Travellers and walkers want steady pictures from the air, taken by a craft that lives in a jacket pocket and stays under the 250 g line, above which flying rules get stricter. The product is a foldable mini camera quadcopter. Its owner unfolds it by hand, flies it in dry weather, changes the battery on the path and folds it away, without tools. It must see obstacles ahead, behind and below.

The picture must stay level and steady while the craft banks and jerks in gusts. The camera is a bought 1/1.28-inch module with a body 16 x 16 x 5.5 mm and a barrel 12.4 mm across. Charging is by USB-C, and pictures go to a microSD card.

The maker produces small plastic and metal components for cameras. Its tool room builds tools that move in straight lines, with no collapsing or unscrewing cores. Assembly is by hand, with straight drivers.

| Need | Target or limit |
|---|---|
| Yearly volume | 100,000 |
| Take-off mass, battery included | 249 g |
| Hover on one charge | 0.43 h at 40 W, 7.7 V |
| Folded size | 160 x 120 x 65 mm |
| Picture held level | craft banked 30° or turned 20°, either way |
| View | 30° up to 90° down |
| Folding an arm | at most 3 N at its motor; stays open in flight |
| Releasing the battery | at most 10 N a finger; bears 30 N |
| Hard landing | 50 g; battery stays in |
| Air | dry, 0 to 40 °C |
| Factory cost | at most $230 |

# The design

## What 26 minutes in 249 g leaves

Hover takes 40 W x 0.43 h = 17.2 Wh, or 2.23 Ah at 7.7 V. Two 2.25 Ah pouch cells in series give that and weigh 68 g.

Four rotors of 63 mm radius sweep 0.050 m², so lifting 2.44 N takes 10.9 W ideally. With rotors half as good as ideal and motors at 70%, that is 31 W, which leaves 9 W for electronics. Rotors of 50 mm radius would need 39 W and leave almost nothing.

Each motor then gives about 5.8 mN m at 9,000 rpm. A 2,800 KV outrunner makes 3.4 mN m an ampere: 10 steady at 3 A, 17 peak at 5 A. Direct drive is enough, and four motors weigh 31 g.

Load cases: thrust of three times hover, 1.8 N a rotor; 17 mN m of motor reaction; a 50 g landing.

## Four arms in one pocket

The pivots stand 70 mm apart fore and aft, and the motors 72 and 79 mm out. Folded toward each other at one height, each motor would land on the other arm's root. Side by side, the outer arm's root would have to clear the inner arm's motor pod. That moves its pivot out by some 19 mm and makes the folded craft about 120 mm wide, with nothing to spare.

So they fold at two heights: rear roots at 14 mm above the floor, front roots at 37.5. The rear arms fold first. Their blade hubs end at 31 mm, 5 mm under the front beams. Each blade swings on its own screw and lies back along its arm. Folded size is 139 x 106 x 57 mm, the width set by the rear blade tips.

Open, neighbouring tip circles on one side clear each other by about 10 mm.

## Arms that stay open

The motor's reaction pushes its arm toward folding. I take the 17 mN m peak and as much again for wind: 35 mN m.

A clamped friction pivot loses its grip as it wears. I use a spring and two face cams, which press the arm against a stop at both ends. The spring (0.9 mm wire, 47 N/mm) is squeezed 1 mm. On 35° ramps at 1.85 mm radius, with friction of 0.1, it holds 47 x 1.85 x tan 41° = 76 mN m, twice the need. Going over the crest takes an estimated 130 mN m, or 1.8 N at the nearer motor.

The housing runs on a 5 mm collar and a 2.5 mm pin about 9.5 mm apart, so full thrust loads each with 1.8 x 79 / 9.5 = 15 N. One cartridge serves all four corners.

## Blades on loose screws

A blade of about 0.9 g, centred 31 mm out, pulls 80 N at 16,000 rpm. A shoulder screw seats on the motor bell and leaves the blade 0.14 mm of height to swing freely. At that pull an M1.6 screw would be near its limit. The thread is M2, whose core of 1.5 mm instead of 1.2 halves the bending stress, and a shoulder 2.8 mm across keeps a seat 0.35 mm wide on the bell. It must still be tightened home. A thrown blade can cut someone and bring the craft down, so before release the screws and blades must pass a spin test above full speed.

## Keeping the picture level

A two-axis mount would pass every jerk in heading into the picture, so there are three axes: yaw, roll, pitch. Gears would bring backlash. If the 22 g or so on the yaw axis lie 3 mm off it, the torque is 0.65 mN m at worst; each direct-drive motor gives 2 steady and 3 peak. The leads' stiffness is to be tested.

Hard stops sit at 25° each way in yaw, -34° and +33° in roll, -125° and +35° in pitch. They keep a hand from tearing the leads. The camera's axis is 20.4 mm above the floor, so a drum at full roll clears the ground by over 4 mm.

The gimbal's frame stands on four silicone dampers. Tuned to 45 Hz against the rotors' 150, they should pass about a tenth of the shake.

## A battery from the tail

A pack loaded from below would take the belly, which the downward sensors and the heat sink need. From the tail, the pack slides 85 mm into a tray that also carries the two upper boards.

Two sprung keys hook behind posts in the tray. Each needs 0.85 N/mm x 6.5 mm = 5.6 N when fully in. At 50 g the 83 g pack pulls 20 N on each post, which is 17 MPa at its foot.

## Boards, wires and air

- The main board lies under the tray, with its 2.5 W processor over a finned heat sink. Air passes through grilles, belly slots and flank vents.
- The motor board lies above the tray. Motors and electronics draw 22 A at most, behind a 25 A fuse.
- The battery's wires are a twisted pair that climbs on the left; the compass stands on the right.
- Three 1.1 mm phase wires run through each arm and wrap round the hinge, stacked in a sleeve.
- The camera's lead leaves through a hollow idler pin. Grommets and a liner guard it and the pitch motor's lead on their way through fork and link.
- Six vision cameras look ahead, aft and down; an ultrasonic sensor measures height.

## What each piece is made of

Carbon tubes would make light arms, but pod, leg and hinge seat would then be separate pieces to bond to each of 400,000 arms a year, which works against the cost aim. Moulded arms include all three.

| Pieces | Material | Process and what it asks |
|---|---|---|
| Hull shells, inlet grilles, lens collars, gimbal covers, latch guides, power button | PC-ABS | injection moulding; hull skin 1.0 mm, slides for vents |
| Tray, battery case, cap | PC-ABS V0 | injection moulding; flame-retardant beside lithium cells |
| Bezel, light lens, light guide | PC | injection moulding |
| Arms, covers, blades, gimbal frame, idler pin | PA6-GF30 | injection moulding; arm open below, closed by a glued cover |
| Latches | acetal | injection moulding; slides well on PC-ABS |
| Gimbal links, camera halves | magnesium AZ91D | die casting; draft, holes drilled |
| Heat sink | aluminium A380 | die casting; draft, holes drilled |
| Hinge cams, housing | stainless 420 | metal injection moulding |
| Hinge pin | stainless 420 | headed, ground |
| Blade screw | 23MnB4 steel | headed, thread rolled, hardened |
| Hinge and latch springs | spring steel; stainless 304 | coiled |
| Dampers | silicone | compression moulding |
| Vent meshes | aluminium 5052-H32 | stamped |
| Boards | FR4 | etched, soldered |

Motors, cells, bearings, camera modules, connectors and small screws are bought.

## Building it, and mending it

Arms and greased hinge cartridges are built aside. The arms go on the middle body, then the main board, which stays open until the leads from nose, tail and antennas are in. The gimbal is built from its frame downward, each hub screw driven while it can be reached, and goes in from above. Tray, heat sink, upper boards, top shell and belly follow; blades and battery come last.

Blades change with one screw each. An arm changes whole: its cover is glued and its phase wires soldered. That saves connectors and weight, but makes it workshop work.

## Check against the brief

| Target | Verdict |
|---|---|
| 249 g | Missed: estimated at 255 g with its wires, 2% over |
| 0.43 h at 40 W | Missed at that mass: 17.3 Wh gives 0.43 h at 249 g with no reserve; 255 g takes about 41 W, 0.42 h |
| 7.7 V | Met: two cells of 3.85 V in series |
| Folded 160 x 120 x 65 | Met: 139 x 106 x 57 |
| Bank 30°, turn 20° | Met in range: 33° and 25° at the smaller ends; steadiness in gusts to be tested |
| 30° up, 90° down | Met: 35° and 125° |
| Arm: 3 N, stays open | To be tested; estimated 1.8 N, 76 against 35 mN m |
| Battery release 10 N, bears 30 N | To be tested; the spring asks 5.6 N, before friction |
| 50 g landing | To be tested, with the hull's skin at 1.0 mm; the arm root, cut by the wires' groove, and the roots of the latches' hooks are the places to watch. Shared by four legs, the landing puts up to 31 N on each, 17 times a rotor's full thrust, so the stress in arm root, hinge pin and the pin's boss must be worked out first |
| Obstacles seen | Sensors face all three ways; range to be tested |
| Dry air, 0 to 40 °C | To be tested; motors and gimbal are unsealed. The processor's temperature at 40 °C and the charge that the cells still give at 0 °C are yet to be worked out |
| USB-C, microSD, camera module | Met: both sockets are on the main board; the module's 12.4 mm barrel has a 12.5 mm bore, its 16 mm body 16.1 mm between bosses |
| Tools and drivers | Met: straight slides only, straight access to screws |
| 100,000 a year | To be tested: the tooling suits it, but much is glued and soldered by hand; the two dense boards are the pieces to prove first |
| $230 | Not costed; moulded arms, one hinge for four corners and direct drives serve it, but bought parts and hand work need pricing before release |

Mass comes first: it decides the flying class and the hover time. Magnesium for the gimbal links and camera halves saves about 5 g against aluminium, a hull skin of 1.0 mm instead of 1.25 about 5 g, and a patch antenna 13 mm square instead of 18 another 2.6 g, at some cost in money, landing strength and reception. That leaves about 248 g of pieces. The wires add some 7 g: 3.4 for the motors' phases, 3 for the battery's pair and straps, 1 for the other leads.

So at least 6 g must still come off before release, and where has to be worked out. The arms weigh 23 g and the battery's case and cap 12 g; thinner walls there cost stiffness, which has to be weighed against the landing. The model doesn't have this saving yet. The small parts on the boards come on top, so the first complete craft must be weighed; at 249 g the pack gives 17.3 / 40 = 0.43 h again, still with no reserve, which a hover must confirm. A reserve has to come from a lower draw or from cells that hold more for their weight.

design.py (build123d, millimetres) builds the pieces and their assembly, and ends with product, the parts list, where each made piece names the folder of its shop programs. Its other words: bodies: what moves as one, the first standing still; joins: how the copies of a body hold; joints: a tree, each at 0 in the pose drawn; stops: copies that meet at the end of a range; followers: pushed along until they touch; springs: their two ends; cables: drawn only; order: each copy with the way it comes from, and how far; show: about six seconds of the product at work; yearly: how many are made in a year; spec: the ratings, loads, sizes and flows of such a product; drives: what moves each axis; tools: tool points with their payload; balances: it walks, flies, swims or balances. Part 1 of 3:

FILE: design.py
"""Folding 249 g camera quadcopter. The nose is at y = 0 and points to -y; the craft's left side is +x."""
import functools
import math
from bisect import bisect

from build123d import *


WALL, SKIN, CAP_WALL = 1.0, 1.0, 1.1  # SKIN is the hull's; the cap is a little thicker than the rest
GAP = 0.05  # bond line
DRAFT = 0.6
CAST_DRAFT = 2
PILOT, CLEAR, HEAD_ROOM, BOSS = 1.1, 1.6, 3.0, 3.2  # for 1.4 thread-forming screws
BOARD = 1.0

# ---- Hull. A row: y; height of the back; edge of the spine x, z; shoulder x, z; widest line x, z; top of the keel x, z; bilge x; belly z
HEAD = [
    (-1, 50.8, 17.5, 49.6, 23.0, 48.4, 24.6, 42, 18.4, 37.4, 17.0, 15),
    (8, 51.8, 18.5, 49.8, 25.6, 48.4, 27.4, 42, 18.4, 35.4, 17.0, 15),
    (17, 52.6, 19.2, 50.1, 27.7, 48.6, 29.8, 42, 18.4, 34.0, 17.2, 15),
    (27, 53.3, 19.6, 50.6, 29.1, 49.2, 31.4, 42, 18.8, 33.2, 17.8, 14.6),
    (37, 53.9, 19.8, 51.0, 29.8, 49.8, 32.1, 42, 20.2, 32.7, 18.9, 13.6),
    (47, 54.3, 20.0, 51.3, 30.1, 50.2, 32.3, 42, 21.2, 32.4, 19.3, 11.8),
    (58.5, 54.6, 20.0, 51.6, 29.9, 50.4, 32.1, 42, 22.0, 32.3, 19.7, 9.8),
]
WAIST = [
    (65.5, 54.7, 19.4, 52.2, 22.1, 50.0, 22.7, 37.0, 22.3, 32.3, 19.9, 9.1),
    (70, 54.65, 19.4, 52.15, 22.1, 49.95, 22.7, 36.9, 22.4, 32.1, 20.0, 8.8),
    (79, 54.5, 19.4, 52.0, 22.1, 49.8, 22.7, 36.7, 22.5, 31.4, 20.2, 8.4),
    (93, 53.9, 19.4, 51.5, 22.1, 49.6, 22.7, 34.4, 22.55, 28.8, 20.2, 8.2),
    (107, 52.9, 19.2, 50.8, 21.9, 49.2, 22.6, 29.8, 22.5, 24.8, 20.2, 8.1),
    (118, 51.7, 18.9, 49.8, 21.6, 48.5, 22.3, 25.7, 22.2, 21.5, 20.2, 8.2),
    (127, 50.4, 18.2, 48.8, 20.8, 47.7, 21.5, 22.8, 21.4, 19.3, 19.8, 8.9),
    (134, 49.3, 17.0, 48.1, 19.2, 47.1, 19.9, 21.2, 19.8, 18.3, 18.6, 10.2),
    (140, 48.2, 14.6, 47.4, 16.4, 46.5, 17.1, 20.4, 17.0, 18.0, 16.2, 12.0),
]
NOSE_R, TAIL_R, LENGTH = 48, 58, 138.6  # nose and tail are bowed in plan
NOSE_LINE = [(3.6, 35), (1.3, 38.2), (0.25, 42), (0, 46), (0.25, 49.2), (0.8, 51.5), (1.9, 54)]  # setback, z
TAIL_LINE = [(2.4, 6), (0.25, 14), (0, 20.4), (0.3, 34), (0.9, 50)]
NOSE_EDGE, TAIL_EDGE = 2.0, 1.4
KEEL_FRONT = [(-5, 37.2), (2, 36.1), (10, 34.3), (18, 33.2), (26, 32.6), (33, 32.2), (37, 30.4), (39.5, 26), (42, 17), (43.6, 5)]  # y, z
# Rear lugs. A row: y, outer x, bottom z, top z, fullness
LUG_IN, LUG_MID = 17.9, 17
LUG = [(113, 31.4, 8.7, 30.6, 2.9), (121, 31.2, 8.9, 29.2, 2.8), (129, 30.4, 9.7, 26.6, 2.6), (134.5, 29.5, 10.7, 24.1, 2.2), (138.5, 28.9, 11.5, 22.5, 2.0)]
LUG_ROOT = (108.3, 21.2, 10.4, 31.8, 3.3)
LUG_BLEND = [(111, 22.4, 30.3, 0.6), (114, 22.35, 30.4, 2.6), (121, 22.0, 29.2, 3.6), (129, 21.05, 26.6, 3.4), (134, 19.9, 23.9, 0.6)]  # the cove along the lug: y, corner x, z, size
LUG_SEAM = (0.2, 0.12)  # the fine groove round each lug, ahead of its camera: width, depth
LIP_NOTCH = (12, 44.7)  # in the keel's front lip: half width, to y
GIMBAL_ROOM, GIMBAL_ROOM_R = [(7, 3.8), (13.5, 6.3), (18.5, 10.5), (18.5, 19), (14.5, 25)], 8  # the rim under the nose clears the drums at full yaw and roll
NOSE_SEAM, REVEAL, FLANK_STEP, SILL = 42, 0.1, 103, 20.4  # where the shells meet; SILL is the foot of the battery's opening
SHELL_SCREWS = [(23.5, 11.8, 41), (27.3, 38.5, 41), (25.2, 131.4, 16)]  # x, y, where boss meets tube
UPPER_VENT, LOWER_VENT, VENT = (103.2, 44.4), (92.5, 20.6), (12, 3.2)  # centres y, z; size
MESH = (15, 5, 0.3)
MESH_HOLE, MESH_PITCH, MESH_CORNER = 0.8, 1.4, 0.8
BULKHEAD_Y, BULKHEAD_TOP, INLET_X = 45.2, 32, 15.6
BULKHEAD_STEP, GRILLE = (10.5, 0.25), (5.2, 14, 1, 1)  # its sides stand proud: from x, by; the inlets' louvres: width, height, plate, slats
HATCH = (16.5, 61.3, 123.7)  # belly cover: half width, from y, to y
HATCH_SCREWS, HATCH_Z, HATCH_WEB = [(13.2, 65.4), (13.2, 119.6)], 11.5, 1.2
PORT_Y, USB_X, USB_Z, CARD_X, CARD_Z = 136.8, 7.8, 17.2, -4.7, 16.6
RIB_Y = (70, 83)  # ribs that line the shells up

# ---- Arms. Along an arm runs u; v points to the side that faces out when it is folded.
ROOT_R, ROOT_H, ROOT_SEAM, ROOT_PLAY = 5.5, 10, 2.4, 0.2
BEAM_IN = -2.5  # the beam runs from here to ROOT_R
STEP = [(9.5, ROOT_R), (15.5, BEAM_IN)]  # the line where the beam grows out of the root
POD_D, POD_H, CUP_D = 18.9, 10.3, 16.8
BARREL_D, GROOVE_FROM = 8.1, 206  # round the hinge; where the wires' groove begins
COVER_TABS, TAB = (0.33, 0.5, 0.66), (5, 0.85, 1.3)  # the cover laps into the beam: where along it; length, thickness and height over the seam
ANTENNA_HOLE = (6.5, 2.8)  # in the pod's floor, passes a U.FL plug: from the motor's axis, diameter
# Folded, the front leg lies on the rear lug and the rear pod on the keel.
ARMS = {
    "front": dict(pivot=(26, 50.5), sweep=-22, fold=111.45, root=37.5, motor=(78.6, 4.9), pod=36, top=(50, 49), bottom=(36.6, 36.4),
                  leg_turn=30, leg_flat=4.1, leg_top=(11.8, 9.2), leg_toe=(9.2, 7.6)),
    "rear": dict(pivot=(25, 120.5), sweep=23, fold=112.5, root=14, motor=(71.9, 4.3), pod=10, top=(24.4, 22.7), bottom=(11.6, 11.1),
                 leg_turn=7, leg_flat=5.2, leg_top=(11.2, 9.2), leg_toe=(9.6, 8.7)),
}
LEG_RIM, LEG_COVER = 0.85, 0.8
PHASE_WIRE, WRAP_Z = 1.1, 7.1  # three wires wrap round the hinge, one above the other
WRAP, SLEEVE = [(15, 1.2), (8.5, -0.8), (5.2, -3.0), (2.5, -4.3)], (1.5, 3.7, 0.15)  # their way in u, v; their sleeve's width, height and wall

# ---- Hinges: a steel cartridge for each arm. Heights count from the underside of the arm's root
CAM_D, PIN_D, PIN_SEAT, PIN_HEAD, PIN_TIP = 5, 2.5, 2.53, (3.8, 0.8), 11.6
FLANGE, FLANGE_Z, FLANGE_SCREW = (13.6, 7, 0.7), -3.0, 4.7
NECK_D, NECK_TOP, COLLAR_TOP = 6.3, -1.7, -0.1
HOUSING_D, HOUSING_BORE, HOUSING_Z, HOUSING_ROOF, HOUSING_DRAFT, HOUSING_PRESS = 6.1, 5.04, (-1.5, 9.1), 0.7, 0.5, 0.05
EAR_WIDE, EAR_R, EAR_SLOT_TOP, KEY_R = 1.4, 2.9, 3.2, 3.8  # the follower's ears slide in the housing; the housing's key turns with the arm
LOBE_R, LOBE_H, RAMP = (1.45, 2.25), 0.8, 35  # both cams have two lobes: radii, height, degrees of each ramp, which rises at 35 degrees
CAM_TURN, CAM_LIFT = 56, 0.5  # from the lobes' crest to either end of the fold; how far the follower has sunk there
LOBE_TOP = CAM_TURN - RAMP * CAM_LIFT / LOBE_H
FOLLOWER_Z, FOLLOWER_T = COLLAR_TOP + 2 * LOBE_H - CAM_LIFT, 1.4
HINGE_SPRING = dict(wire=0.9, outer=4.7, active_coils=2.5, free_length=7, fitted_length=round(HOUSING_Z[1] - HOUSING_ROOF - FOLLOWER_Z - FOLLOWER_T, 1))
CLIP_GROOVE, CLIP_T, CLIP_D, GROOVE_WIDE = 1.9, 0.5, 4.5, 0.6  # DIN 6799 size 1.9
PIN_BOSS = 4.6  # in the top shell, holds the pin's tip

# ---- Motors and blades. Heights count from the pod's top.
BELL_D, BELL_Z, BELL_TOP = 17.6, 0.5, 6.7
BASE_Z, BASE_T, MOTOR_PCD, SHAFT_D = -3, 2.2, 9, 1.5
STATOR_D, STACK_Z, STACK = 14, 0.5, 3
MOTOR_BEARING = (SHAFT_D, 4, 2)  # 681X ZZ
PIVOT_R, PIVOT_RELIEF = 4.7, 0.5
HUB_D, HUB_H, HUB_FLOOR, HUB_PLAY = 5.8, 3.9, 2.0, 0.07
BLADE_SCREW = dict(head=3.6, high=1.2, shoulder=2.8, thread=2.0, pitch=0.4, length=2.4)
MOTOR_THREAD = (1.6, 0.35)  # of the screws that hold the motors and the gimbal's hubs: diameter, pitch
# A blade's row: distance from its pivot; trailing edge y, z; leading edge y, z; thickness
BLADE = [
    (1.6, -1.8, 2.1, 1.8, 2.9, 1.3), (4.0, -2.6, 1.7, 3.4, 3.2, 1.3), (6.8, -3.6, 1.2, 5.9, 3.5, 1.2), (10, -5.4, 0.3, 6.6, 3.5, 1.15),
    (14, -7.2, -1.1, 6.9, 3.4, 1.1), (19, -7.9, -1.7, 6.9, 3.2, 1.05), (25, -7.3, -1.4, 6.8, 2.9, 1.0), (32, -6.4, -0.8, 6.8, 2.6, 1.0),
    (39, -5.4, -0.4, 6.8, 2.3, 0.95), (45, -4.8, -0.1, 6.7, 2.0, 0.95), (50, -4.7, 0.1, 5.7, 1.7, 0.9), (54.5, -5.1, 0.1, 2.9, 1.2, 0.9), (58.3, -5.4, 0.1, -1.4, 0.6, 0.9),
]
BLADE_CHORD, BLADE_FULLNESS = (0, 0.06, 0.2, 0.6, 0.9, 1), (0, 0.9, 1.05, 1.1, 0.9, 0)  # the aerofoil; it runs out to its tail over a tenth of the chord
BLADE_TAIL, BLADE_NOSE = 0.3, 0.6  # the trailing and the leading edge are rounded at these thicknesses
# The four corners: end, side, how the rotor stands, how each of its loose blades lies
CORNERS = {"front left": ("front", 1, 58, (11, 5)), "front right": ("front", -1, -54, (-2, 5)),
           "rear left": ("rear", 1, -59, (-4, 2)), "rear right": ("rear", -1, 64, (-12, -6))}
BLADE_SWING = (-113, 121)  # back until it meets the bell, forward until it meets the other blade's hub
STOWED = {"front": (90, 99, -81), "rear": (47, 118, -62)}  # how the rotor stands to the arm, and how its blades lie: side by side, not flexed over each other

# ---- Gimbal
CAM_Y, CAM_Z = 12.6, 20.4  # where the pitch and roll axes cross
YAW_Y = 20
CAM_R, CAM_HALF, CAM_ROUND, CAM_WALL = 10.2, 11.4, 3.4, 1.1
LENS_D, LENS_Y, WINDOW, BARREL = 15.4, 3.2, (13.3, 0.6), 9.6
MODULE, MODULE_Y, MODULE_BARREL = (16, 5.5), -4, 12.4  # the sensor's box: square, length; its shoulder from the pitch axis; the lens behind its nose
CAM_SCREW, CAM_SCREW_Y, CAM_PILOT, CAM_CLEAR = (9.5, 4.3), 2.7, (1.0, 3.2), 1.4  # four 1.2 screws beside the module: x, z; under their heads
DRUM_R, DRUM_IN, DRUM_OUT = 6.6, 11.8, 16.8
FORK_IN, FORK_KNEE, FORK_BACK = 25, 23.8, 31
LINK_FRONT, LINK_BACK, LINK_TOP, LINK_ARM = 31.4, 36.8, 37.6, 2.35
LINK_HALF = (4.6, 5.1)  # half the width of the link's arm: at the yaw axis, at the upright
YAW, ROLL, FORK_TAPER = 25, (-34, 33), 1.2  # degrees: the yaw each way; the roll, + lifts the left; how the fork's arms narrow aft
YAW_STOP = (9.6, 4, 1.1, 1.1)  # two ribs under the frame meet the link's arm: behind the yaw axis, length, thickness, how far they reach down its side
ROLL_STOP = (3.4, 4.8, 1.6)  # two lugs on the link's upright meet the fork's roof: from x, to x, how far they stand out
LINK_LUG = (11.3, 2.5, 1.8)  # on the link's left: its reach, half its height at root and tip
# Gimbal motor: flange d and thickness, rotor d, length to the rotor's face, hub d, across its flats and length
GM_FLANGE, GM_FLANGE_T, GM_ROTOR, GM_LONG, GM_HUB, GM_FLATS, GM_HUB_L = 10.9, 0.9, 9.4, 4.9, 5, 4, 1.2
GM_BORE, HUB_SEAT, HUB_SCREW, HUB_CLEAR = 9.9, 2.35, 2.5, 1.8  # an M1.6 screw draws the yaw and the roll hub into its seat: grip, length, hole
GROMMET, GROMMET_Y = (3.2, 2, 2.6), 8.35  # where a lead passes each arm of the fork: outside, bore, length; behind the pitch axis
LEAD_NOTCH, LEAD_WINDOW = (2.2, 16.1), (3, 6.6, 9.2)  # the leads' way past the roll motor. In the fork's roof: half width, to y; in the link: half width, from z, to z
LINER = (0.3, 1.6, 0.15)  # keeps the leads off that window's edges as the fork rolls: wall, length, how far it stands out
COVER_T, COVER_DISH, COVER_DISC = 1.0, 0.75, 0.1  # the covers of the gimbal's motors
IDLER, IDLER_FLANGE, IDLER_SEAT, IDLER_X = (5, 8, 2.5), (9.2, 0.6), 8.03, 13.9  # MF85 ZZ, its bonded seat and the face that its flange lies on
IDLER_BORE, IDLER_FLATS, IDLER_HEAD = 3, 4.6, (6, 1)  # the pin's bore passes the plug of the camera's lead
PITCH, STOP_LUG, STOP_R = (-125, 35), 30, (4.7, 5.35)  # the pitch ends where a lug on the pin meets the fork: the lug's degrees; from and to what radius
DAMPERS, SEAT_Z, FRAME_Z, DAMPER_NECK, DAMPER_BORE = [(22.5, 18.6), (22.5, 31)], 37.4, 41.4, 3, 2

# ---- Stereo cameras and bezel
EYE_X, EYE_Y, EYE_Z = 21, 4.1, 42
REAR_EYE_X = 23.4
COLLAR_D, COLLAR_L, EYE_D, EYE_FRONT, EYE_RIM = 9, 3.6, 6.8, 7.9, 0.8
EYE_FLAT, COLLAR_FLAT, COLLAR_ROUND = 3, 4.05, 1.4  # flats keep the imagers' rows level: from the axis; the collar's begins behind its face
BEZEL_R, BEZEL_LOW, BEZEL_BACK = 5.7, 43.8, 9
BEZEL_FRONT = [(0, -0.45), (6, -0.1), (12, 1.0), (17, 2.6), (22, 3.9), (28, 5.2)]  # x, y
LIGHT, LIGHT_BACK = (6.2, 1.5), 2.4  # half width and height of the nose light
DOWN_EYES, SONAR_Y, SONAR_D = (67, 118), 108.6, 8

# ---- Battery
PACK_HALF, PACK_Z, PACK_TOP, PACK_FRONT, PACK_JOINT, CAP_TOP = 17, 20.7, 42.8, 57, 126, 46
PACK_DRAFT, PACK_WALL = 0.5, 0.95
CELL, CELL_Y, CELL_PAD = (30, 56.5, 9), 62, (24, 0.8, 14)
BUTTON_D, BUTTON_Z, BUTTON_TRAVEL = 9.8, 33, 0.25
BUTTON_PAD = (2, 0.8, 0.55)  # foam that takes up the tolerances between button and switch: diameter, free and fitted thickness
LAMPS_X, LAMPS_Z, LAMP_PIN = (-6, -2, 2, 6), 23.8, 1.0
LATCH_Y, LATCH_Z, LATCH_KEY, LATCH_OUT, LATCH_TRAVEL = 129.3, 34.8, (6.2, 9), 21.6, 1.5
HOOK_Y, HOOK_X, HOOK_H, HOOK_ARM, LATCH_PLATE, LATCH_FLANGE, BACKING_X = (119.6, 122.4), 18.5, 5.6, 2, 15.75, 1.25, 11
HOOK_NOSE, HOOK_LAND = 17, 0.3  # where the ramp begins, and the flat at its top
GUIDE, GUIDE_HOLE, SPRING_X = (5.8, 6.8), 2.4, BACKING_X + WALL  # the cup that guides a latch's post and seats its spring
LATCH_SPRING = dict(wire=0.4, outer=3.6, active_coils=8, free_length=13.6, fitted_length=round(LATCH_OUT - WALL - SPRING_X, 1))
CAP_LAP, NOSE_CHAMFER = 3, 0.6  # how far cap and case reach into each other; the lead-in of the case
PACK_BOARD, PACK_BOARD_Y, PACK_SCREWS = (19, 22), 132.4, [(-7, 41.8), (7, 41.8)]
TAB_X, TAB_Z, STRAP_X, STRAP_Z = 6.6, (26.2, 35.2), 2.8, 39.6  # the cells' tabs, and the lands of the straps
PLUG, PLUG_Z, PLUG_BLADES = (16, 5), 34, 7  # plus, plus, switch-on, data, thermistor, minus, minus
FUSE, FUSE_Y = (2.6, 6.1, 2.6), 122.4
THERMISTOR, THERMISTOR_Y, SIGNAL_Z = (1.6, 4, 0.5), 40, 42.6  # on the upper cell, from its front; the lands of its flex on the pack board

# ---- Inside
TRAY_Z, TRAY_FRONT, TRAY_BACK, TRAY_IN, DECK = 19.45, 53, 132, 17.35, 44
HOOD_Y, HOOD_X, HOOD_Z, HOOD_MOUTH = (61.4, 65, 69), (12.5, 16.85), 42.5, 43.5  # two hoods gather the pack's nose to 0.25: from y, ramp from y, to y; edge and side wall; ceiling, at the mouth
CATCH_X = 19.6  # the outside of the posts behind the hooks
MAIN_Z, MAIN_BOARD = 14.6, (16.5, 48, 135.6)
CORE_SCREWS = [(14, 58), (14, 126.6)]
SINK, SINK_Z, SINK_SCREWS = (14.6, 72.6, 103.6), 11.85, [(-12.3, 75), (12.3, 75), (12.3, 101.2)]
FRONT_PADS, REAR_PADS, PAD_PITCH, BATTERY_PAD = (11.2, 74.2), (15.2, 101), 3.6, (3, 75)  # on the motor board
LINK_WIRES = [(85.8, "red rubber"), (88, "black rubber"), (90.2, "yellow rubber")]  # supply, ground and charge from motor board to main board, on the left: y, colour
LINK_PLUG, PACK_PLUG = (-14.2, 88), (-9.3, 85.6)  # the signal flexes: between those two boards, and from the battery's plug
FRONT_PLUGS = {**{name: (6.6 * (k - 2), 51.4) for k, name in enumerate(("right eye", "camera", "satellite", "light", "left eye"))},
               **{name: (7 * (k - 1), 56.8) for k, name in enumerate(("yaw", "pitch", "roll"))}}  # two rows of sockets on the main board
REAR_PLUG, BELLY_PLUG_X, LINK_PAD_X, ANTENNA_Y, SATELLITE_PLUG_Y = (14.3, 132.1), 6, 13, 64, 43.4
MOTOR_BOARD, MOTOR_BOARD_SCREWS = (17.5, 72, 122), [(18.8, 77), (18.8, 113.6)]
GNSS_BOARD, GNSS_SCREWS, PATCH, PATCH_Y = (11, 40, 68), [(13.2, 51.4)], (13, 4), 58
TONGUE, COMPASS = (-18, -8, 35.5, 42), (-15.2, 38)  # the satellite board holds the compass out on the right, away from the battery's wires: x, x, y, y
SOC, SOC_AT, MEMORY_T = (12, 0.8), (0, 95), 0.5  # the memory is stacked on the processor
CAN, CAN_AT = (19, 12.6, 1.3), (0, 80)


# ---- Shapes that many pieces use

def slope(degrees):
    return math.tan(math.radians(degrees))


def between(table, x):
    """Reads a table of (x, value) pairs along straight lines."""
    k = min(max(bisect([row[0] for row in table], x), 1), len(table) - 1)
    (a, p), (b, q) = table[k - 1], table[k]
    return p + (q - p) * (x - a) / (b - a)


def post(at, d, length, way=(0, 0, 1), draft=DRAFT):
    """A round boss, or the core pin of a hole: d across at its root, narrowing along way."""
    plane = Plane(at, z_dir=way)
    if not draft:
        return Solid.make_cylinder(d / 2, length, plane)
    return Solid.make_cone(d / 2, d / 2 - length * slope(draft), length, plane)


def inset(points, by):
    """A counter-clockwise outline with each side moved inward."""
    out = []
    for a, b, c in zip(points[-1:] + points[:-1], points, points[1:] + points[:1]):
        p, q = (Vector(b) - Vector(a)).normalized(), (Vector(c) - Vector(b)).normalized()
        k = by / (1 + p.dot(q))
        out.append((b[0] - (p.Y + q.Y) * k, b[1] + (p.X + q.X) * k))
    return out


def outline(points, plane=Plane.XY, r=0.0):
    wire = Wire.make_polygon([(x, y, 0) for x, y in points])
    return plane * (Face(wire).fillet_2d(r, wire.vertices()).outer_wire() if r else wire)


def prism(points, z0, z1, draft=DRAFT, r=0.0, plane=Plane.XY):
    """The outline at z0, drawn out to z1 and narrowing by the draft; r rounds its corners."""
    points = list(points)
    if sum(a[0] * b[1] - a[1] * b[0] for a, b in zip(points, points[1:] + points[:1])) < 0:
        points.reverse()
    root = outline(points, plane.offset(z0), r)
    if not draft:
        return Solid.extrude(Face(root), plane.z_dir * (z1 - z0))
    by = abs(z1 - z0) * slope(draft)
    return Solid.make_loft([root, outline(inset(points, by), plane.offset(z1), r and max(r - by, 0.05))], ruled=True)


def oblong(x0, x1, y0, y1):
    return [(x0, y0), (x1, y0), (x1, y1), (x0, y1)]


def block(x0, x1, y0, y1, z0, z1, draft=0.0, r=0.0):
    """A box, whose sides lean in from z0 to z1."""
    return prism(oblong(x0, x1, y0, y1), z0, z1, draft, r)


def flatted(place, d, flat, z0, z1, draft=0.0):
    """A round with one flat, which faces -y of its place."""
    return place * (post((0, 0, z0), d, abs(z1 - z0), (0, 0, z1 - z0), draft) & block(-d, d, -flat, d, z0, z1)).solid()


def facing(at, way, x=None):
    return Plane(at, z_dir=way, x_dir=x).location if x else Plane(at, z_dir=way).location


def both(*shapes):
    """The shapes, and their twins on the craft's other side."""
    return [*shapes, *(s.mirror(Plane.YZ) for s in shapes)]


def polar(r, degrees, about=(0, 0)):
    return (about[0] + r * math.cos(math.radians(degrees)), about[1] + r * math.sin(math.radians(degrees)))


UP, DOWN, FORE, AFT, LEFT, RIGHT = (0, 0, 1), (0, 0, -1), (0, -1, 0), (0, 1, 0), (1, 0, 0), (-1, 0, 0)
ACROSS = Plane.YZ  # outlines in y, z, drawn out along x
ALONG = Plane((0, 0, 0), x_dir=(0, 0, 1), z_dir=(0, 1, 0))  # outlines in z, x, drawn out along y


def curve(points):
    """A fair curve from the first point to the last, drawn toward those between."""
    degree = min(3, len(points) - 1)
    spans = len(points) - degree
    return Edge.make_bspline(points, [0] * degree + list(range(spans + 1)) + [spans] * degree, degree)


def sewn(*runs):
    """One solid from lofts that follow each other; each run is a list of sections, and begins with the last of the run before."""
    lofts = [Solid.make_loft([Wire(section) for section in run], ruled=len(run) == 2) for run in runs]
    sides = [face for loft in lofts for face in loft.faces() if face.bounding_box().size.Y > 0.01]
    return Solid(Shell([*sides, Face(Wire(runs[0][0])), Face(Wire(runs[-1][-1]))]))


# ---- The hull's skin; with a wall, the room inside it

def hull_section(row, wall, flare, shift):
    y, back, spine_x, spine_z, shoulder_x, shoulder_z, wide, mid, keel_x, keel_z, bilge, belly = row
    under = (wide - keel_x) / 10  # 1 under the shoulders, 0 on the flank
    low = min(keel_z, belly + 14)
    half = [(0, back), (0.55 * spine_x, back - 0.1), (spine_x, spine_z), (shoulder_x, shoulder_z), (wide - 0.35 + 0.25 * under - 0.006 * (42 - mid), shoulder_z - 3), (wide, mid),
            (wide - 0.02 - 0.12 * under, mid - 0.45 * (mid - keel_z)), (wide - 0.05 - 2.6 * under, keel_z + 0.25 * (mid - keel_z) * (1 - under) + 0.5 * under), (keel_x, keel_z),
            (keel_x - 0.015 * (keel_z - belly), (keel_z + low) / 2 - 3), (bilge + 0.55 * (keel_x - bilge), belly + 4.5), (bilge, belly + 1.2), (0.6 * bilge, belly + 0.05), (0, belly)]
    half = inset([(-half[-2][0], half[-2][1]), *half[::-1], (-half[1][0], half[1][1])], wall)[-2:0:-1]
    points = [Vector(x - flare * wall * (1 < k < 8) * (k - 1) / max(k - 1, 3), y + shift, z) for k, (x, z) in enumerate(half)]
    points[5] = Vector(points[5].X, points[5].Y, mid)
    left = [Vector(-p.X, p.Y, p.Z) for p in points]
    return [curve(left[5:0:-1] + points[:6]), curve(points[5:9]), curve(points[8:] + left[12:7:-1]), curve(left[8:4:-1])]


def bowed(line, radius, centre, way, wall):
    """All that lies beyond the nose (way -1) or the tail (1)."""
    leans = [math.hypot(1, (b[0] - a[0]) / (b[1] - a[1])) for a, b in zip(line[:1] + line, line[1:] + line[-1:])]
    points = [Vector(radius - setback - wall * lean, 0, z) for (setback, z), lean in zip(line, leans)]
    a, b = points[0], points[-1]
    rim = Wire.make_polygon([b, (b.X, 0, 70), (radius + 30, 0, 70), (radius + 30, 0, -5), (a.X, 0, -5), a], close=False)
    return Pos(0, centre, 0) * Rot(0, 0, way * 90 - 50) * Solid.revolve(Face(Wire([Edge.make_spline(points), *rim.edges()])), 100, Axis.Z)


def tail_end(wall=0.0):
    return bowed(TAIL_LINE, TAIL_R, LENGTH - TAIL_R, 1, wall)


def keel_front():
    """The room of the gimbal, under the nose and ahead of the keel."""
    points = [Vector(-40, y, z) for y, z in KEEL_FRONT]
    rim = Wire.make_polygon([points[-1], (-40, points[0].Y, points[-1].Z), points[0]], close=False)
    return Solid.extrude(Face(Wire([curve(points), *rim.edges()])), (80, 0, 0))


def lug_section(row, wall, shift=0.0):
    y, outer, bottom, top, full = row
    inner = LUG_IN - 3.5 * (full - 2) ** 0.5 + wall
    outer, bottom, top, k = outer - wall, bottom + wall, top - wall, min(0.55 + 0.3 * (full - 2), 0.9)
    x = (outer + inner) / 2

    def arch(z):
        knee = LUG_MID + k * (z - LUG_MID)
        lean = 0.02 * abs(knee - LUG_MID)
        return [curve([(end, y + shift, LUG_MID), (end - math.copysign(lean, end - x), y + shift, knee), (x + k * (end - x), y + shift, z), (x, y + shift, z)]) for end in (outer, inner)]
    return arch(top) + arch(bottom)


@functools.cache
def lug(wall=0.0):
    rows = [lug_section(row, wall, 0.5 * wall * (k == 0)) for k, row in enumerate(LUG[:-1] if wall else LUG)]
    return sewn([lug_section(LUG_ROOT, wall, 0.5 * wall), rows[0]], rows)


@functools.cache
def fuselage(wall=0.0):
    def sections(rows):
        flares = [math.hypot(1, (b[6] - a[6]) / (b[0] - a[0])) - 1 for a, b in zip(rows[:1] + rows, rows[1:] + rows[-1:])]
        return [hull_section(row, wall, flare, -0.5 * wall * min(row[0] / HEAD[-1][0], 1)) for row, flare in zip(rows, flares)]
    head, waist = sections(HEAD), sections(WAIST)
    body = sewn(head, [head[-1], waist[0]], waist).cut(bowed(NOSE_LINE, NOSE_R, NOSE_R, -1, wall), tail_end(wall)).solid()
    if wall:
        return body
    ends = body.faces().filter_by(GeomType.REVOLUTION).sort_by(Axis.Y)
    body = body.fillet(NOSE_EDGE, ends[0].edges().filter_by(lambda e: e.center().Z > 45))
    return body.fillet(TAIL_EDGE, body.faces().filter_by(GeomType.REVOLUTION).sort_by(Axis.Y)[-1].edges())


@functools.cache
def hull(wall=0.0):
    return fuselage(wall).fuse(*both(lug(wall)))


# ---- The body

def arm_hand(end):
    return 1 if end == "rear" else -1


def arm_point(end, u, v):
    """Where a point of the open left arm lies in plan."""
    arm = ARMS[end]
    return polar(math.hypot(u, v), arm["sweep"] + arm_hand(end) * math.degrees(math.atan2(v, u)), arm["pivot"])


def lug_top(end):
    return ARMS[end]["root"] - ROOT_PLAY


def arm_slot(end):
    """The gap between the lugs. Its end is the stop of the open arm."""
    far = WAIST[0][0] + 0.3 if end == "front" else LUG_ROOT[0] + 0.3
    near = arm_point(end, -4, ROOT_R + 0.02)
    points = [arm_point(end, 24, ROOT_R + 0.02), near, (18.6, near[1]), (18.6, far), (47, far)]
    return prism(points, lug_top(end), ARMS[end]["root"] + ROOT_H + ROOT_PLAY, 0)


def under_seam(reveal=0.0):
    """All that lies below the seam between the two shells; reveal widens the seam along the nose."""
    flank, rear = lug_top("front"), ARMS["rear"]["root"] + ROOT_H + ROOT_PLAY
    line = [(-15, NOSE_SEAM + reveal), (50, NOSE_SEAM + reveal), (51, flank), (FLANK_STEP - 1.6, flank), (FLANK_STEP - 0.5, flank - 0.4), (FLANK_STEP, flank - 1.5), (FLANK_STEP + 0.7, rear),
            (116, rear), (117, LUG_MID), (155, LUG_MID), (155, -10), (-15, -10)]
    chin = block(-16.5, 16.5, -15, 7, NOSE_SEAM - 1, BEZEL_LOW + 2)
    sill = block(-PACK_HALF - 0.7, PACK_HALF + 0.7, 130, 155, LUG_MID - 1, SILL, 1)
    return prism(line, -50, 50, 0, plane=ACROSS).fuse(chin, sill)


def bezel_outline(grow=0.0):
    """The bezel from the front, in the plane y = 0."""
    r, low = BEZEL_R + grow, BEZEL_LOW - grow
    x, z = polar(r, 218, (EYE_X, EYE_Z))
    cheek = [(x, 0, z), (x - 2, 0, z + 2.6), (x - 3.8, 0, low), (x - 7.5, 0, low)]
    ring = Edge.make_three_point_arc((EYE_X, 0, EYE_Z + r), (EYE_X + r, 0, EYE_Z), cheek[0])
    across = [Edge.make_line((-x, 0, z), (x, 0, z)) for x, z in ((EYE_X, EYE_Z + r), (cheek[-1][0], low))]
    return Face(Wire([*both(ring, curve(cheek)), *across]))


def light_outline(grow=0.0):
    (half, high), top = LIGHT, BEZEL_LOW - GAP
    return [(top - high - grow, -half + 0.9 - grow), (top + 4 * grow, -half - 2 * grow), (top + 4 * grow, half + 2 * grow), (top - high - grow, half - 0.9 + grow)]


def bezel_opening(behind):
    return Solid.extrude(Pos(0, -12, 0) * bezel_outline(GAP), (0, 12 + BEZEL_BACK + behind, 0))


def nose_openings():
    return [bezel_opening(GAP), prism(light_outline(GAP), -12, 4, 0, plane=ALONG)]


def pack_outline(grow=0.0):
    half, low, top, r = PACK_HALF + 0.1 + grow, PACK_Z - grow, CAP_TOP + grow, 3 + grow
    corner = [polar(r, a, (top - r, half - r - 0.25)) for a in (0, 45, 90)]
    return Wire([Edge.make_three_point_arc(*corner), Edge.make_three_point_arc(*[(z, -x) for z, x in corner]), Edge.make_line(corner[0], (corner[0][0], -corner[0][1])),
                 *Wire.make_polygon([corner[2], (low, half), (low, -half), (corner[2][0], -corner[2][1])], close=False).edges()])


def front_eye(side):
    return facing((side * EYE_X, EYE_Y, EYE_Z), FORE, LEFT)


def rear_eye(side):
    return facing((side * REAR_EYE_X, LUG[-1][0] + 0.1, LUG_MID), AFT, RIGHT)


def collar_seat(place, deep, draft):
    mouth = place * post((0, 0, -COLLAR_ROUND - GAP), COLLAR_D + 2 * GAP, 14, draft=-draft)
    return mouth.fuse(flatted(place, COLLAR_D + 2 * GAP, COLLAR_FLAT + GAP, -COLLAR_ROUND - GAP, -deep, draft))


def tail_openings():
    """The mouth of the battery bay and the seats of the rear cameras."""
    mouth = Solid.extrude(Face(ALONG.offset(PACK_JOINT - 4) * pack_outline(PACK_Z - SILL)), (0, 30, 0))
    return [mouth, *both(collar_seat(rear_eye(1), 4.45, 0))]


def vent(centre):
    (y, z), (long, high) = centre, VENT
    return prism([(y + k * (long / 2 + 0.4) - j * 0.6, z + j * (high / 2 + 0.4)) for k, j in ((-1, -1), (1, -1), (1, 1), (-1, 1))], 44, 19.5, 1, 1.3, ACROSS)


def latch_notch():
    return prism(oblong(PACK_JOINT - 0.2, 144, LATCH_Z - LATCH_KEY[1] / 2 - 0.7, LATCH_Z + LATCH_KEY[1] / 2 + 0.7), 44, 14, 0.8, 1, ACROSS)


def within(shape):
    """What lies inside the hull, and half way into its wall."""
    return (shape & hull(SKIN / 2)).solid()


@functools.cache
def shell():
    return hull().cut(hull(SKIN))


def lug_blend():
    def section(y, x, z, size):
        up, corner, out = (x - 0.25, y, z + size), (x - 0.6, y, z - 0.7), (x + size, y, z - 0.6)
        return Wire([curve([up, (x - 0.1, y, z + 0.1), out]), *Wire.make_polygon([out, corner, up], close=False).edges()])
    return Solid.make_loft([section(*row) for row in LUG_BLEND])


def lug_seam():
    (wide, deep), y = LUG_SEAM, LUG[-2][0]
    under = Solid.extrude(Face(Wire(lug_section(LUG[-2], deep, 1))), (0, -2, 0))
    return block(20.6, 34, y - 0.1 - wide, y - 0.1, 5, 30).cut(under)


def pin_boss(end):
    return post((*ARMS[end]["pivot"], ARMS[end]["root"] + ROOT_H + ROOT_PLAY), PIN_BOSS, 6, draft=-DRAFT)


def pin_socket(end):
    (x, y), z = ARMS[end]["pivot"], ARMS[end]["root"] + ROOT_H + ROOT_PLAY
    return post((x, y, z), PIN_D + 0.1, 1.6 if end == "front" else 3.6, draft=0).fuse(post((x, y, z), PIN_D + 0.5, 0.25, draft=45))


@functools.cache
def make_top_shell():
    with BuildPart() as top:
        add(shell().cut(under_seam(REVEAL)))
        add(both(lug_blend()))
        add(both(*(within(post((x, y, z), BOSS, 16 if z > 30 else 12, draft=-DRAFT)) for x, y, z in SHELL_SCREWS)))
        add(both(*(post((x, y, z), PILOT, 6) for x, y, z in SHELL_SCREWS)), mode=Mode.SUBTRACT)
        add(both(arm_slot("front"), arm_slot("rear")), mode=Mode.SUBTRACT)
        add(both(*(within(pin_boss(end)) for end in ARMS)))
        add(both(*(pin_socket(end) for end in ARMS)), mode=Mode.SUBTRACT)
        add([bezel_opening(WALL), *tail_openings()], mode=Mode.SUBTRACT)
        add(both(vent(UPPER_VENT), latch_notch(), lug_seam()), mode=Mode.SUBTRACT)
    return top.part


def hatch(grow, top):
    half, front, back = HATCH
    return prism(oblong(-half - grow, half + grow, front - grow, back + grow), top, 0, -DRAFT, 3.5 + grow)


def underside_pockets():
    """Pockets of the hinge flanges, seats of the dampers and wells of the shell screws."""
    out = []
    for arm in ARMS.values():
        (x, y), top = arm["pivot"], arm["root"] + FLANGE_Z
        long, wide = FLANGE[0] / 2 + 0.1, FLANGE[1] / 2 + 0.1
        out.append(prism(oblong(x - wide, x + wide, y - long, y + long), top, top - 4, -1, wide - 0.4))
    out += [post((x, y, SEAT_Z - WALL), 5.2, 5, (0, 0, -1), -1) for x, y in DAMPERS]
    out += [post((x, y, z - WALL), HEAD_ROOM, 8.5, (0, 0, -1), -DRAFT) for x, y, z in SHELL_SCREWS]
    return both(*out)


def port_recess():
    """Takes the grip of a USB-C plug, 12.35 x 6.5 at most."""
    return prism(oblong(USB_Z - 3.4, SILL + 1.5, -USB_X - 6.3, USB_X + 6.3), PORT_Y, 155, -1, 1.2, ALONG)


def port_holes():
    """USB-C receptacle 8.94 x 3.26; microSD card 11 x 1."""
    return [prism(oblong(z - high / 2, z + high / 2, x - wide / 2, x + wide / 2), PORT_Y + 0.5, PORT_Y - 2, 0, r, ALONG)
            for x, z, wide, high, r in ((USB_X, USB_Z, 9.2, 3.5, 1.6), (CARD_X, CARD_Z, 12, 2.1, 0.4))]


@functools.cache
def make_middle_body():
    lugs = [block(21.1, 34, 42.3, 64.5, 28, lug_top("front") + 0.5, 1), block(19.4, 34, 109, 130.4, 6, lug_top("rear") + 0.5, 1)]
    lugs.append(block(20.2, 24, 55, RIB_Y[0], 14, lug_top("front") - 0.15, DRAFT))  # ties the front lug into the flank
    lugs += [block(26.6, 34, 38.7, 45, 33, 40.8, 1), block(24.6, 34, 126, 131.2, 8, 15.8, 1)]  # back the stops of the open arms
    tubes = [post((x, y, z), HEAD_ROOM + 2, 9, (0, 0, -1), -DRAFT) for x, y, z in SHELL_SCREWS]
    seats = [post((x, y, SEAT_Z), 7.2, 5, (0, 0, -1), -1) for x, y in DAMPERS]
    bosses = [post((x, y, MAIN_Z), BOSS + 0.4, 8, (0, 0, -1), -1) for x, y in CORE_SCREWS]
    tabs = [block(x - 1.7, x + 1.7, min(y, b) - 1.7 * (y < b), max(y, b) + 1.7 * (y > b), 6, MAIN_Z - 0.3, 1, 1) for (x, y), (_, b) in zip(HATCH_SCREWS, CORE_SCREWS)]
    ribs = [block(19.9, 22.8, y - 0.85, y + 0.85, 8, lug_top("front") - 0.3, 0.55) for y in RIB_Y]
    with BuildPart() as middle:
        add(shell().cut(keel_front()) & under_seam())
        for feature in (*lugs, *tubes, *seats, *tabs, *bosses, *ribs):
            add(both(within(feature)))
        add(within(block(-24, 24, BULKHEAD_Y - 0.2, BULKHEAD_Y + 1.3, 8, BULKHEAD_TOP, DRAFT)))
        add(both(within(block(BULKHEAD_STEP[0], 24, BULKHEAD_Y - 0.2 - BULKHEAD_STEP[1], BULKHEAD_Y + 1, 8, BULKHEAD_TOP, DRAFT))))
        add(both(post((*ARMS["front"]["pivot"], lug_top("front") - 0.5), NECK_D + 2.4, 2.6, DOWN, 2)))  # walls the front hinge's seat in
        add(within(block(-15.4, 15.4, PORT_Y - SKIN, 142, 8, SILL + 0.5, DRAFT)))
        add(both(arm_slot("front"), arm_slot("rear")), mode=Mode.SUBTRACT)
        add(both(*(block(20.5, 21.6, y - 0.53, y + 0.53, lug_top("front") - 1, lug_top("front") + 1.5, 1) for y in RIB_Y)))
        add(nose_openings() + tail_openings(), mode=Mode.SUBTRACT)
        add(both(block(INLET_X - 1.8, INLET_X + 1.8, BULKHEAD_Y - 1, BULKHEAD_Y + 2, 19.5, BULKHEAD_TOP + 0.2, -DRAFT)), mode=Mode.SUBTRACT)  # air inlets
        add([hatch(0, HATCH_Z), *underside_pockets()], mode=Mode.SUBTRACT)
        add(block(-LIP_NOTCH[0], LIP_NOTCH[0], 38, LIP_NOTCH[1], 9, 18, r=0.8), mode=Mode.SUBTRACT)
        add(prism(GIMBAL_ROOM + [(-x, y) for x, y in GIMBAL_ROOM[::-1]], BULKHEAD_TOP, FRAME_Z, 0, GIMBAL_ROOM_R), mode=Mode.SUBTRACT)
        add([port_recess(), *both(vent(LOWER_VENT), lug_seam())], mode=Mode.SUBTRACT)
        add(port_holes(), mode=Mode.SUBTRACT)
        holes = [post((x, y, z - 2), CLEAR, 3, draft=0) for x, y, z in SHELL_SCREWS] + [post((x, y, SEAT_Z - 2), DAMPER_NECK, 3, draft=0) for x, y in DAMPERS]
        holes += [post((x, y, MAIN_Z + 0.1), PILOT, 3.6, (0, 0, -1)) for x, y in CORE_SCREWS] + [post((x, y, HATCH_Z - 0.1), PILOT, 3.2, draft=0) for x, y in HATCH_SCREWS]
        for end, arm in ARMS.items():
            (x, y), z = arm["pivot"], arm["root"] + FLANGE_Z - 0.1
            holes += [post((x, y + k * FLANGE_SCREW, z), PILOT if k else NECK_D + 0.1, 3.1, draft=0) for k in (-1, 0, 1)]
            holes.append(Pos(x, y) * Rot(0, 0, arm["sweep"] + arm_hand(end) * follower_turn(end)) * block(0, KEY_R + 0.1, -EAR_WIDE / 2 - 0.1, EAR_WIDE / 2 + 0.1, z, z + 3.1))  # passes the cartridge's key
        add(both(*holes), mode=Mode.SUBTRACT)
    return middle.part


def belly_z(y):
    return between([(row[0], row[-1]) for row in HEAD + WAIST], y)


def belly_seats():
    """The three sensors that look down: y, height of the sensor's face, its diameter."""
    return [(y, round(belly_z(y) - 0.2, 1), d) for y, d in ((DOWN_EYES[0], EYE_FRONT), (SONAR_Y, SONAR_D), (DOWN_EYES[1], EYE_FRONT))]


def belly_pockets():
    wells = both(*(post((x, y, HATCH_Z - HATCH_WEB), HEAD_ROOM, 4, (0, 0, -1), -DRAFT) for x, y in HATCH_SCREWS))
    return wells + [post((0, y, z + 0.6), d + 2 * GAP, 3, (0, 0, -1), 0) for y, z, d in belly_seats()]

@functools.cache
def make_belly_cover():
    with BuildPart() as cover:
        add(shell() & hatch(-0.2, HATCH_Z - 0.05))
        add(both(*(within(post((x, y, HATCH_Z), HEAD_ROOM + 2, 5, (0, 0, -1), -DRAFT)) for x, y in HATCH_SCREWS)))
        for y, z, d in belly_seats():
            add(post((0, y, z - 0.2), d + 2.4, 2.6, draft=3))
        add(belly_pockets(), mode=Mode.SUBTRACT)
        add([flatted(facing((0, y, HATCH_Z), DOWN, LEFT), EYE_D + 2 * GAP, EYE_FLAT + GAP, -2, 6) for y in DOWN_EYES], mode=Mode.SUBTRACT)
        with Locations((0, SONAR_Y, 10)):
            Cylinder(EYE_D / 2 + GAP, 8, mode=Mode.SUBTRACT)
        with Locations(*[(s * x, y, 10) for x, y in HATCH_SCREWS for s in (1, -1)]):
            Cylinder(CLEAR / 2, 8, mode=Mode.SUBTRACT)
        with BuildSketch():
            with Locations((0, (SINK[1] + SINK[2]) / 2)), GridLocations(3.6, 13, 6, 2):
                SlotOverall(10, 1.4, rotation=90)  # air slots under the heat sink
        extrude(amount=HATCH_Z, mode=Mode.SUBTRACT)
    return cover.part


def bezel_face(setback=0.0):
    """All that lies behind the bezel's front, moved back by setback."""
    points = [Vector(s * x, y + setback, 30) for s, run in ((-1, BEZEL_FRONT[:0:-1]), (1, BEZEL_FRONT)) for x, y in run]
    rim = Wire.make_polygon([points[-1], (points[-1].X, 20, 30), (points[0].X, 20, 30), points[0]], close=False)
    return Solid.extrude(Face(Wire([curve(points), *rim.edges()])), (0, 0, 25))


@functools.cache
def make_bezel():
    with BuildPart() as bezel:
        add(Solid.make_loft([Pos(0, y, 0) * bezel_outline(-y * slope(DRAFT)).outer_wire() for y in (-2, BEZEL_BACK)], ruled=True) & bezel_face())
        add(bezel_face(1.8).cut(*both(block(EYE_X - BEZEL_R - 0.2, 40, 0, 30, 25, 60))), mode=Mode.SUBTRACT)
        add(both(collar_seat(front_eye(1), COLLAR_L, DRAFT)), mode=Mode.SUBTRACT)
        add(both(post((EYE_X, 0, EYE_Z), EYE_D + 0.4, 12, (0, 1, 0), 0)), mode=Mode.SUBTRACT)
        add(both(post((EYE_X, EYE_Y - 2.2, EYE_Z), COLLAR_D + 1.6, 2.4, (0, 1, 0), 20)), mode=Mode.SUBTRACT)
    return bezel.part


@functools.cache
def make_light_lens():
    with BuildPart() as lens:
        add(prism(light_outline(), -1, LIGHT_BACK, 0, plane=ALONG) & bezel_face(0.35))
    return lens.part


def make_lens_collar():
    """The ring round a stereo camera. Its face is at z = 0 and looks up."""
    with BuildPart() as collar:
        with BuildSketch(Plane.XZ):
            Polygon((EYE_FRONT / 2 + GAP, 0), (EYE_FRONT / 2 + GAP, -EYE_RIM), (0, -EYE_RIM), (0, -COLLAR_L),
                    (COLLAR_D / 2 - 0.3, -COLLAR_L), (COLLAR_D / 2, -COLLAR_L + 0.3), (COLLAR_D / 2, 0), align=None)
        revolve(axis=Axis.Z)
        add([flatted(Pos(), EYE_D + 2 * GAP, EYE_FLAT + GAP, 0, -COLLAR_L), block(-4, 4, -COLLAR_D, -COLLAR_FLAT, -COLLAR_ROUND, -COLLAR_L)], mode=Mode.SUBTRACT)
    return collar.part


def mesh_holes():
    return [(MESH_PITCH * (i - 4.5 + 0.5 * (j % 2)), MESH_PITCH * 0.87 * (j - 1)) for j in range(3) for i in range(10 - j % 2)]


def make_vent_mesh():
    with BuildPart() as mesh:
        with BuildSketch():
            RectangleRounded(MESH[0], MESH[1], MESH_CORNER)
            with Locations(*mesh_holes()):
                Circle(MESH_HOLE / 2, mode=Mode.SUBTRACT)
        extrude(amount=MESH[2])
    return mesh.part


def grille_slots():
    wide, high, plate, slats = GRILLE
    return [block(x - 0.45, x + 0.45, 1.2 - high / 2, high / 2 - 1.2, 0, plate + slats + 1, -1) for x in (-wide / 5, wide / 5)]


def make_inlet_grille():
    """Three upright slats on a frame. Its back is at z = 0."""
    wide, high, plate, slats = GRILLE
    with BuildPart() as grille:
        add(block(-wide / 2, wide / 2, -high / 2, high / 2, 0, plate, 1, 0.5))
        add(block(0.03 - wide / 2, wide / 2 - 0.03, 1.3 - high / 2, high / 2 - 1.3, plate, plate + slats, 1))
        add(grille_slots(), mode=Mode.SUBTRACT)
    return grille.part


def tray_tub(wall=0.0, top=DECK):
    """The battery tray's outside; with a wall, the bay in it."""
    half = TRAY_IN + WALL - wall
    return block(-half, half, TRAY_FRONT + wall, TRAY_BACK + 8 * wall, TRAY_Z + wall, top, -0.5)


def tray_notches():
    hook = LATCH_Z - HOOK_H / 2 - 0.4
    sides = [(80.5, 110.5, 24.5), (HOOK_Y[0] - 0.6, HOOK_Y[1] + 0.15, hook), (PACK_JOINT - 0.1, 150, LATCH_Z - LATCH_KEY[1] / 2 - 1), (HOOK_Y[0] - 1.8, 150, hook + HOOK_H + 1.4)]
    return [block(-22, 22, a, b, z, DECK + 1, -DRAFT) for a, b, z in sides] + [block(-PLUG[0] / 2 - GAP, PLUG[0] / 2 + GAP, 50, 56, PLUG_Z - PLUG[1] / 2 - GAP, DECK + 1, -0.5)]


def hood_room():
    """The funnel under a hood. A pillar of the mould forms it through a window in the floor, which also opens on the antenna's socket."""
    (front, knee, back), (edge, side) = HOOD_Y, HOOD_X
    plan = [(edge - 0.3, front - 0.3), (side, front - 0.3), (side, knee), (TRAY_IN + 0.3, back + 0.3), (edge - 0.3, back + 0.3)]
    ceiling = [(front - 1, 0), (back + 1, 0), (back + 1, HOOD_MOUTH), (back, HOOD_MOUTH), (knee, HOOD_Z), (front - 1, HOOD_Z)]
    return (prism(plan, TRAY_Z - 0.5, DECK, 0.5) & prism(ceiling, 0, 20, 0, plane=ACROSS)).solid()


def hood():
    (front, _, back), (edge, _) = HOOD_Y, HOOD_X
    return block(edge, TRAY_IN + 0.6, front, back, TRAY_Z + 0.5, HOOD_MOUTH + WALL, 0.5).cut(hood_room())


def catch_post():
    """Thickens the wall behind a hook, and runs down into the wall below."""
    return prism([(TRAY_Z + 6, TRAY_IN + 0.5), (TRAY_Z + 6, TRAY_IN + WALL), (LATCH_Z - 4, CATCH_X - 0.1), (DECK, CATCH_X + 0.05), (DECK, TRAY_IN + 0.5)], HOOK_Y[1] - 1.5, PACK_JOINT + 1, 0, plane=ALONG)


def tray_bosses():
    """The bosses that hang at the rim and carry the upper boards."""
    return both(*(post((x, y, DECK), BOSS + 0.2, 5, (0, 0, -1), 1) for x, y in MOTOR_BOARD_SCREWS), *(post((x, y, DECK), BOSS + 0.8, 5, (0, 0, -1), 1) for x, y in GNSS_SCREWS))


def tray_wells():
    return both(*(post((x, y, MAIN_Z + BOARD + WALL), HEAD_ROOM, 5, draft=-DRAFT) for x, y in CORE_SCREWS))


@functools.cache
def make_battery_tray():
    under = MAIN_Z + BOARD
    with BuildPart() as tray:
        add(tray_tub())
        add(both(catch_post()))
        add(tray_notches(), mode=Mode.SUBTRACT)
        add(tray_bosses())
        add([tray_tub(WALL, DECK + 1), block(-20, 20, TRAY_BACK, LENGTH, 0, DECK)], mode=Mode.SUBTRACT)
        add(both(*(post((x, y, under), HEAD_ROOM + 1.8, TRAY_Z - under + 0.2, draft=-1) for x, y in CORE_SCREWS)))
        add([post((x, y, under), BOSS, TRAY_Z - under + 0.2, draft=-1) for x, y in SINK_SCREWS])
        rise, end = (PACK_JOINT - PACK_FRONT) * slope(PACK_DRAFT), PACK_JOINT - WALL - 0.5
        add(both(prism([(PACK_FRONT, TRAY_Z + 0.5), (end + 0.4, TRAY_Z + 0.5), (end, PACK_Z - GAP), (PACK_FRONT, PACK_Z - 2 * GAP + rise)], 9.2, 10.4, 0, plane=ACROSS)))  # rails
        add(both(hood_room() & block(0, 20, 0, LENGTH, 0, TRAY_Z + 2 * WALL)), mode=Mode.SUBTRACT)
        add(both(hood()))
        add([block(-8, 8, y - 9, y + 9, TRAY_Z - 1, TRAY_Z + 2, r=2) for y in (70, 92, 114)], mode=Mode.SUBTRACT)
        add(tray_wells() + [post((x, y, under), PILOT, 3.9) for x, y in SINK_SCREWS], mode=Mode.SUBTRACT)
        add(both(*(post((x, y, under - 1), CLEAR, 3, draft=0) for x, y in CORE_SCREWS)), mode=Mode.SUBTRACT)
        add(both(*(post((x, y, DECK), PILOT, 3.8, (0, 0, -1)) for x, y in MOTOR_BOARD_SCREWS + GNSS_SCREWS)), mode=Mode.SUBTRACT)
    return tray.part


@functools.cache
def make_heat_sink(drilled=True):
    half, front, back = SINK
    with BuildPart() as sink:
        add(block(-half, half, front, back, SINK_Z, SINK_Z + 1.1, CAST_DRAFT, 2))
        add([block(x - 0.7, x + 0.7, front + 0.8, back - 0.8, SINK_Z + 0.1, SINK_Z - 1.6, 4, 0.5) for x in (3.6 * k for k in range(-2, 3))])
        fillet(sink.edges().filter_by_position(Axis.Z, SINK_Z, SINK_Z).filter_by(lambda e: abs(e.center().X) < 9 and front + 0.3 < e.center().Y < back - 0.3), 0.5)
        add([post((x, y, SINK_Z + 1), 4, MAIN_Z - SINK_Z - 1, draft=4) for x, y in SINK_SCREWS])
        if drilled:
            with Locations(*[(x, y, MAIN_Z) for x, y in SINK_SCREWS]):
                Hole(CLEAR / 2)
    return sink.part


# ---- Boards, each drawn where it lies in plan, but the pack's about its centre, with its underside at z = 0

def board_outline(half, front, back, ears=(), reach=1.7, bevel=None):
    """A rectangle with an ear on each side for every screw in ears; bevel takes off its rear corners."""
    side = [(half, front)]
    for x, y in ears:
        side += [(half, y - 2.2), (x + reach, y - 2.2), (x + reach, y + 2.2), (half, y + 2.2)]
    side += [(half, back - bevel[1]), (half - bevel[0], back)] if bevel else [(half, back)]
    return side + [(-x, y) for x, y in side[::-1]]


def pairs(points):
    return [(s * x, y) for x, y in points for s in (1, -1)]


def with_tongue(corners):
    (tip, root, front, back), (side, edge) = TONGUE, corners[-1]
    return corners[:-1] + [(side, back), (tip, back), (tip, front), (root, front), (root, edge)]


BOARD_CORNER = 0.8
BOARDS = {
    "main": (board_outline(*MAIN_BOARD, bevel=(3.8, 1.1)), pairs(CORE_SCREWS) + SINK_SCREWS),
    "motor": (board_outline(*MOTOR_BOARD, MOTOR_BOARD_SCREWS), pairs(MOTOR_BOARD_SCREWS)),
    "satellite": (with_tongue(board_outline(*GNSS_BOARD, GNSS_SCREWS, 2.4)), pairs(GNSS_SCREWS)),
    "pack": (board_outline(PACK_BOARD[0] / 2, -PACK_BOARD[1] / 2, PACK_BOARD[1] / 2), [(x, z - BUTTON_Z) for x, z in PACK_SCREWS]),
}


def board(name):
    corners, holes = BOARDS[name]
    with BuildPart() as blank:
        with BuildSketch() as plan:
            Polygon(*corners, align=None)
            fillet(plan.vertices(), BOARD_CORNER)
            with Locations(*holes):
                Circle(CLEAR / 2, mode=Mode.SUBTRACT)
        extrude(amount=BOARD)
    return blank.part


def make_main_board():
    return board("main")


def make_motor_board():
    return board("motor")


def make_satellite_board():
    return board("satellite")


def make_pack_board():
    return board("pack")


# ---- Arms, drawn about the pivot with u along x and v along y, at their true height

def beam_section(u, v0, v1, seam, crest, r):
    """Half of the beam, from the seam up or down to the crest, with corners of radius r."""
    way = math.copysign(1, crest - seam)
    lean = slope(1.2) * abs(crest - seam)
    side = [(0, seam), (lean * 0.5, (seam + crest - way * r) / 2), (lean, crest - way * r), (lean + 0.2 * r, crest - 0.2 * way * r), (lean + r, crest)]
    edge = curve([(u, v0 + v, z) for v, z in side] + [(u, v1 - v, z) for v, z in side[::-1]])
    return Wire([edge, Edge.make_line((u, v1, seam), (u, v0, seam))])


@functools.cache
def beam(end, side, wall=0.0):
    """The beam above (side 1) or below (-1) its seam; with a wall, the wire channel in it."""
    arm = ARMS[end]
    (reach, _), seam = arm["motor"], arm["root"] + ROOT_SEAM
    root, tip = arm["top" if side > 0 else "bottom"]
    last = arm["pod"] + (POD_H - 0.3 if side > 0 else 0.3)
    rows = []
    start = STEP[1][0] + 1 if wall else 0
    for u in [start + k * (reach - 4 - start) / 21 for k in range(22)]:
        dip = min(max((u - reach + 18) / 8, 0), 1)
        flare = max(u - reach + 20, 0) / 16
        crest = between([(10, root), (reach - 18, tip)], min(u, reach - 18)) + (last - tip) * dip * dip * (3 - 2 * dip)
        r = min(2.0, 0.55 * abs(crest - seam)) - 0.75 * wall
        rows.append(beam_section(u, BEAM_IN + wall, ROOT_R - wall + 6.2 * flare ** 2.4, seam - side * wall, crest - side * wall, r))
    return Solid.make_loft(rows)


def pod(end, gap=0.0):
    arm = ARMS[end]
    seam, at = arm["root"] + ROOT_SEAM, arm["motor"]
    return post((*at, seam), POD_D + 2 * gap, arm["pod"] + POD_H - seam, draft=1).fuse(post((*at, seam), POD_D + 2 * gap, seam - arm["pod"], (0, 0, -1)))


def leg_place(end):
    """The pod's centre on the floor, with x toward the leg."""
    return Pos(*ARMS[end]["motor"]) * Rot(0, 0, ARMS[end]["leg_turn"])


def leg_flat(end, z):
    """How far the leg's inner face is from the motor's axis."""
    return ARMS[end]["leg_flat"] + slope(DRAFT) * (ARMS[end]["pod"] - z)


def leg_size(end, z):
    arm = ARMS[end]
    return [between([(0, toe), (arm["pod"], top)], z) for toe, top in zip(arm["leg_toe"], arm["leg_top"])]


def leg(end):
    def section(z, less=0.0):
        (width, outer), flat = leg_size(end, z), leg_flat(end, z) + less / 2
        half, outer = width / 2 - less, outer - less
        knee = flat + 0.55 * (outer - flat)
        side = [(flat, half), ((flat + knee) / 2, half - 0.04), (knee, half - 0.1), (outer - 0.12 * (outer - flat), 0.6 * half), (outer + 0.03, 0.2 * half)]
        return Wire([curve([(x, y, z) for x, y in side] + [(x, -y, z) for x, y in side[::-1]]), Edge.make_line((flat, -half, z), (flat, half, z))])
    return leg_place(end) * Solid.make_loft([section(0, 0.55), section(0.2, 0.2), section(0.8), section(ARMS[end]["pod"] + 0.5)], ruled=True)


def leg_face(end):
    return Plane((leg_flat(end, 0), 0, 0), x_dir=(0, 1, 0), z_dir=(1, 0, slope(DRAFT)))


def leg_panel(end, play, start, depth):
    """A panel in the leg's inner face, from start to depth behind that face. The play is wider at the top, where the cover is gated."""
    top, bottom = ARMS[end]["pod"] - 0.1 - 4 * play, 0.5 + LEG_RIM + play
    side = [(leg_size(end, z)[0] / 2 - LEG_RIM - play, z) for z in (bottom, top)]
    return prism(side + [(-y, z) for y, z in side[::-1]], start, depth, 0, 0.5, leg_face(end))


def leg_pocket(end, start=-1):
    """The rebate of the leg's cover, and behind it the room of the antenna."""
    def section(z):
        (width, outer), flat = leg_size(end, z), leg_flat(end, z)
        return Wire.make_polygon([(flat + 0.4, 1.5 - width / 2, z), (outer - 1.2, -0.22 * width, z), (outer - 1.2, 0.22 * width, z), (flat + 0.4, width / 2 - 1.5, z)])
    room = Solid.make_loft([section(2.2), section(ARMS[end]["pod"] - 0.4)], ruled=True)
    return leg_place(end) * leg_panel(end, 0, start, LEG_COVER + GAP).fuse(room)


def make_leg_cover():
    with BuildPart() as cover:
        add(leg_panel("front", GAP, 0, LEG_COVER))
    return cover.part


def make_foot_cover():
    with BuildPart() as cover:
        add(leg_panel("rear", GAP, 0, LEG_COVER))
    return cover.part
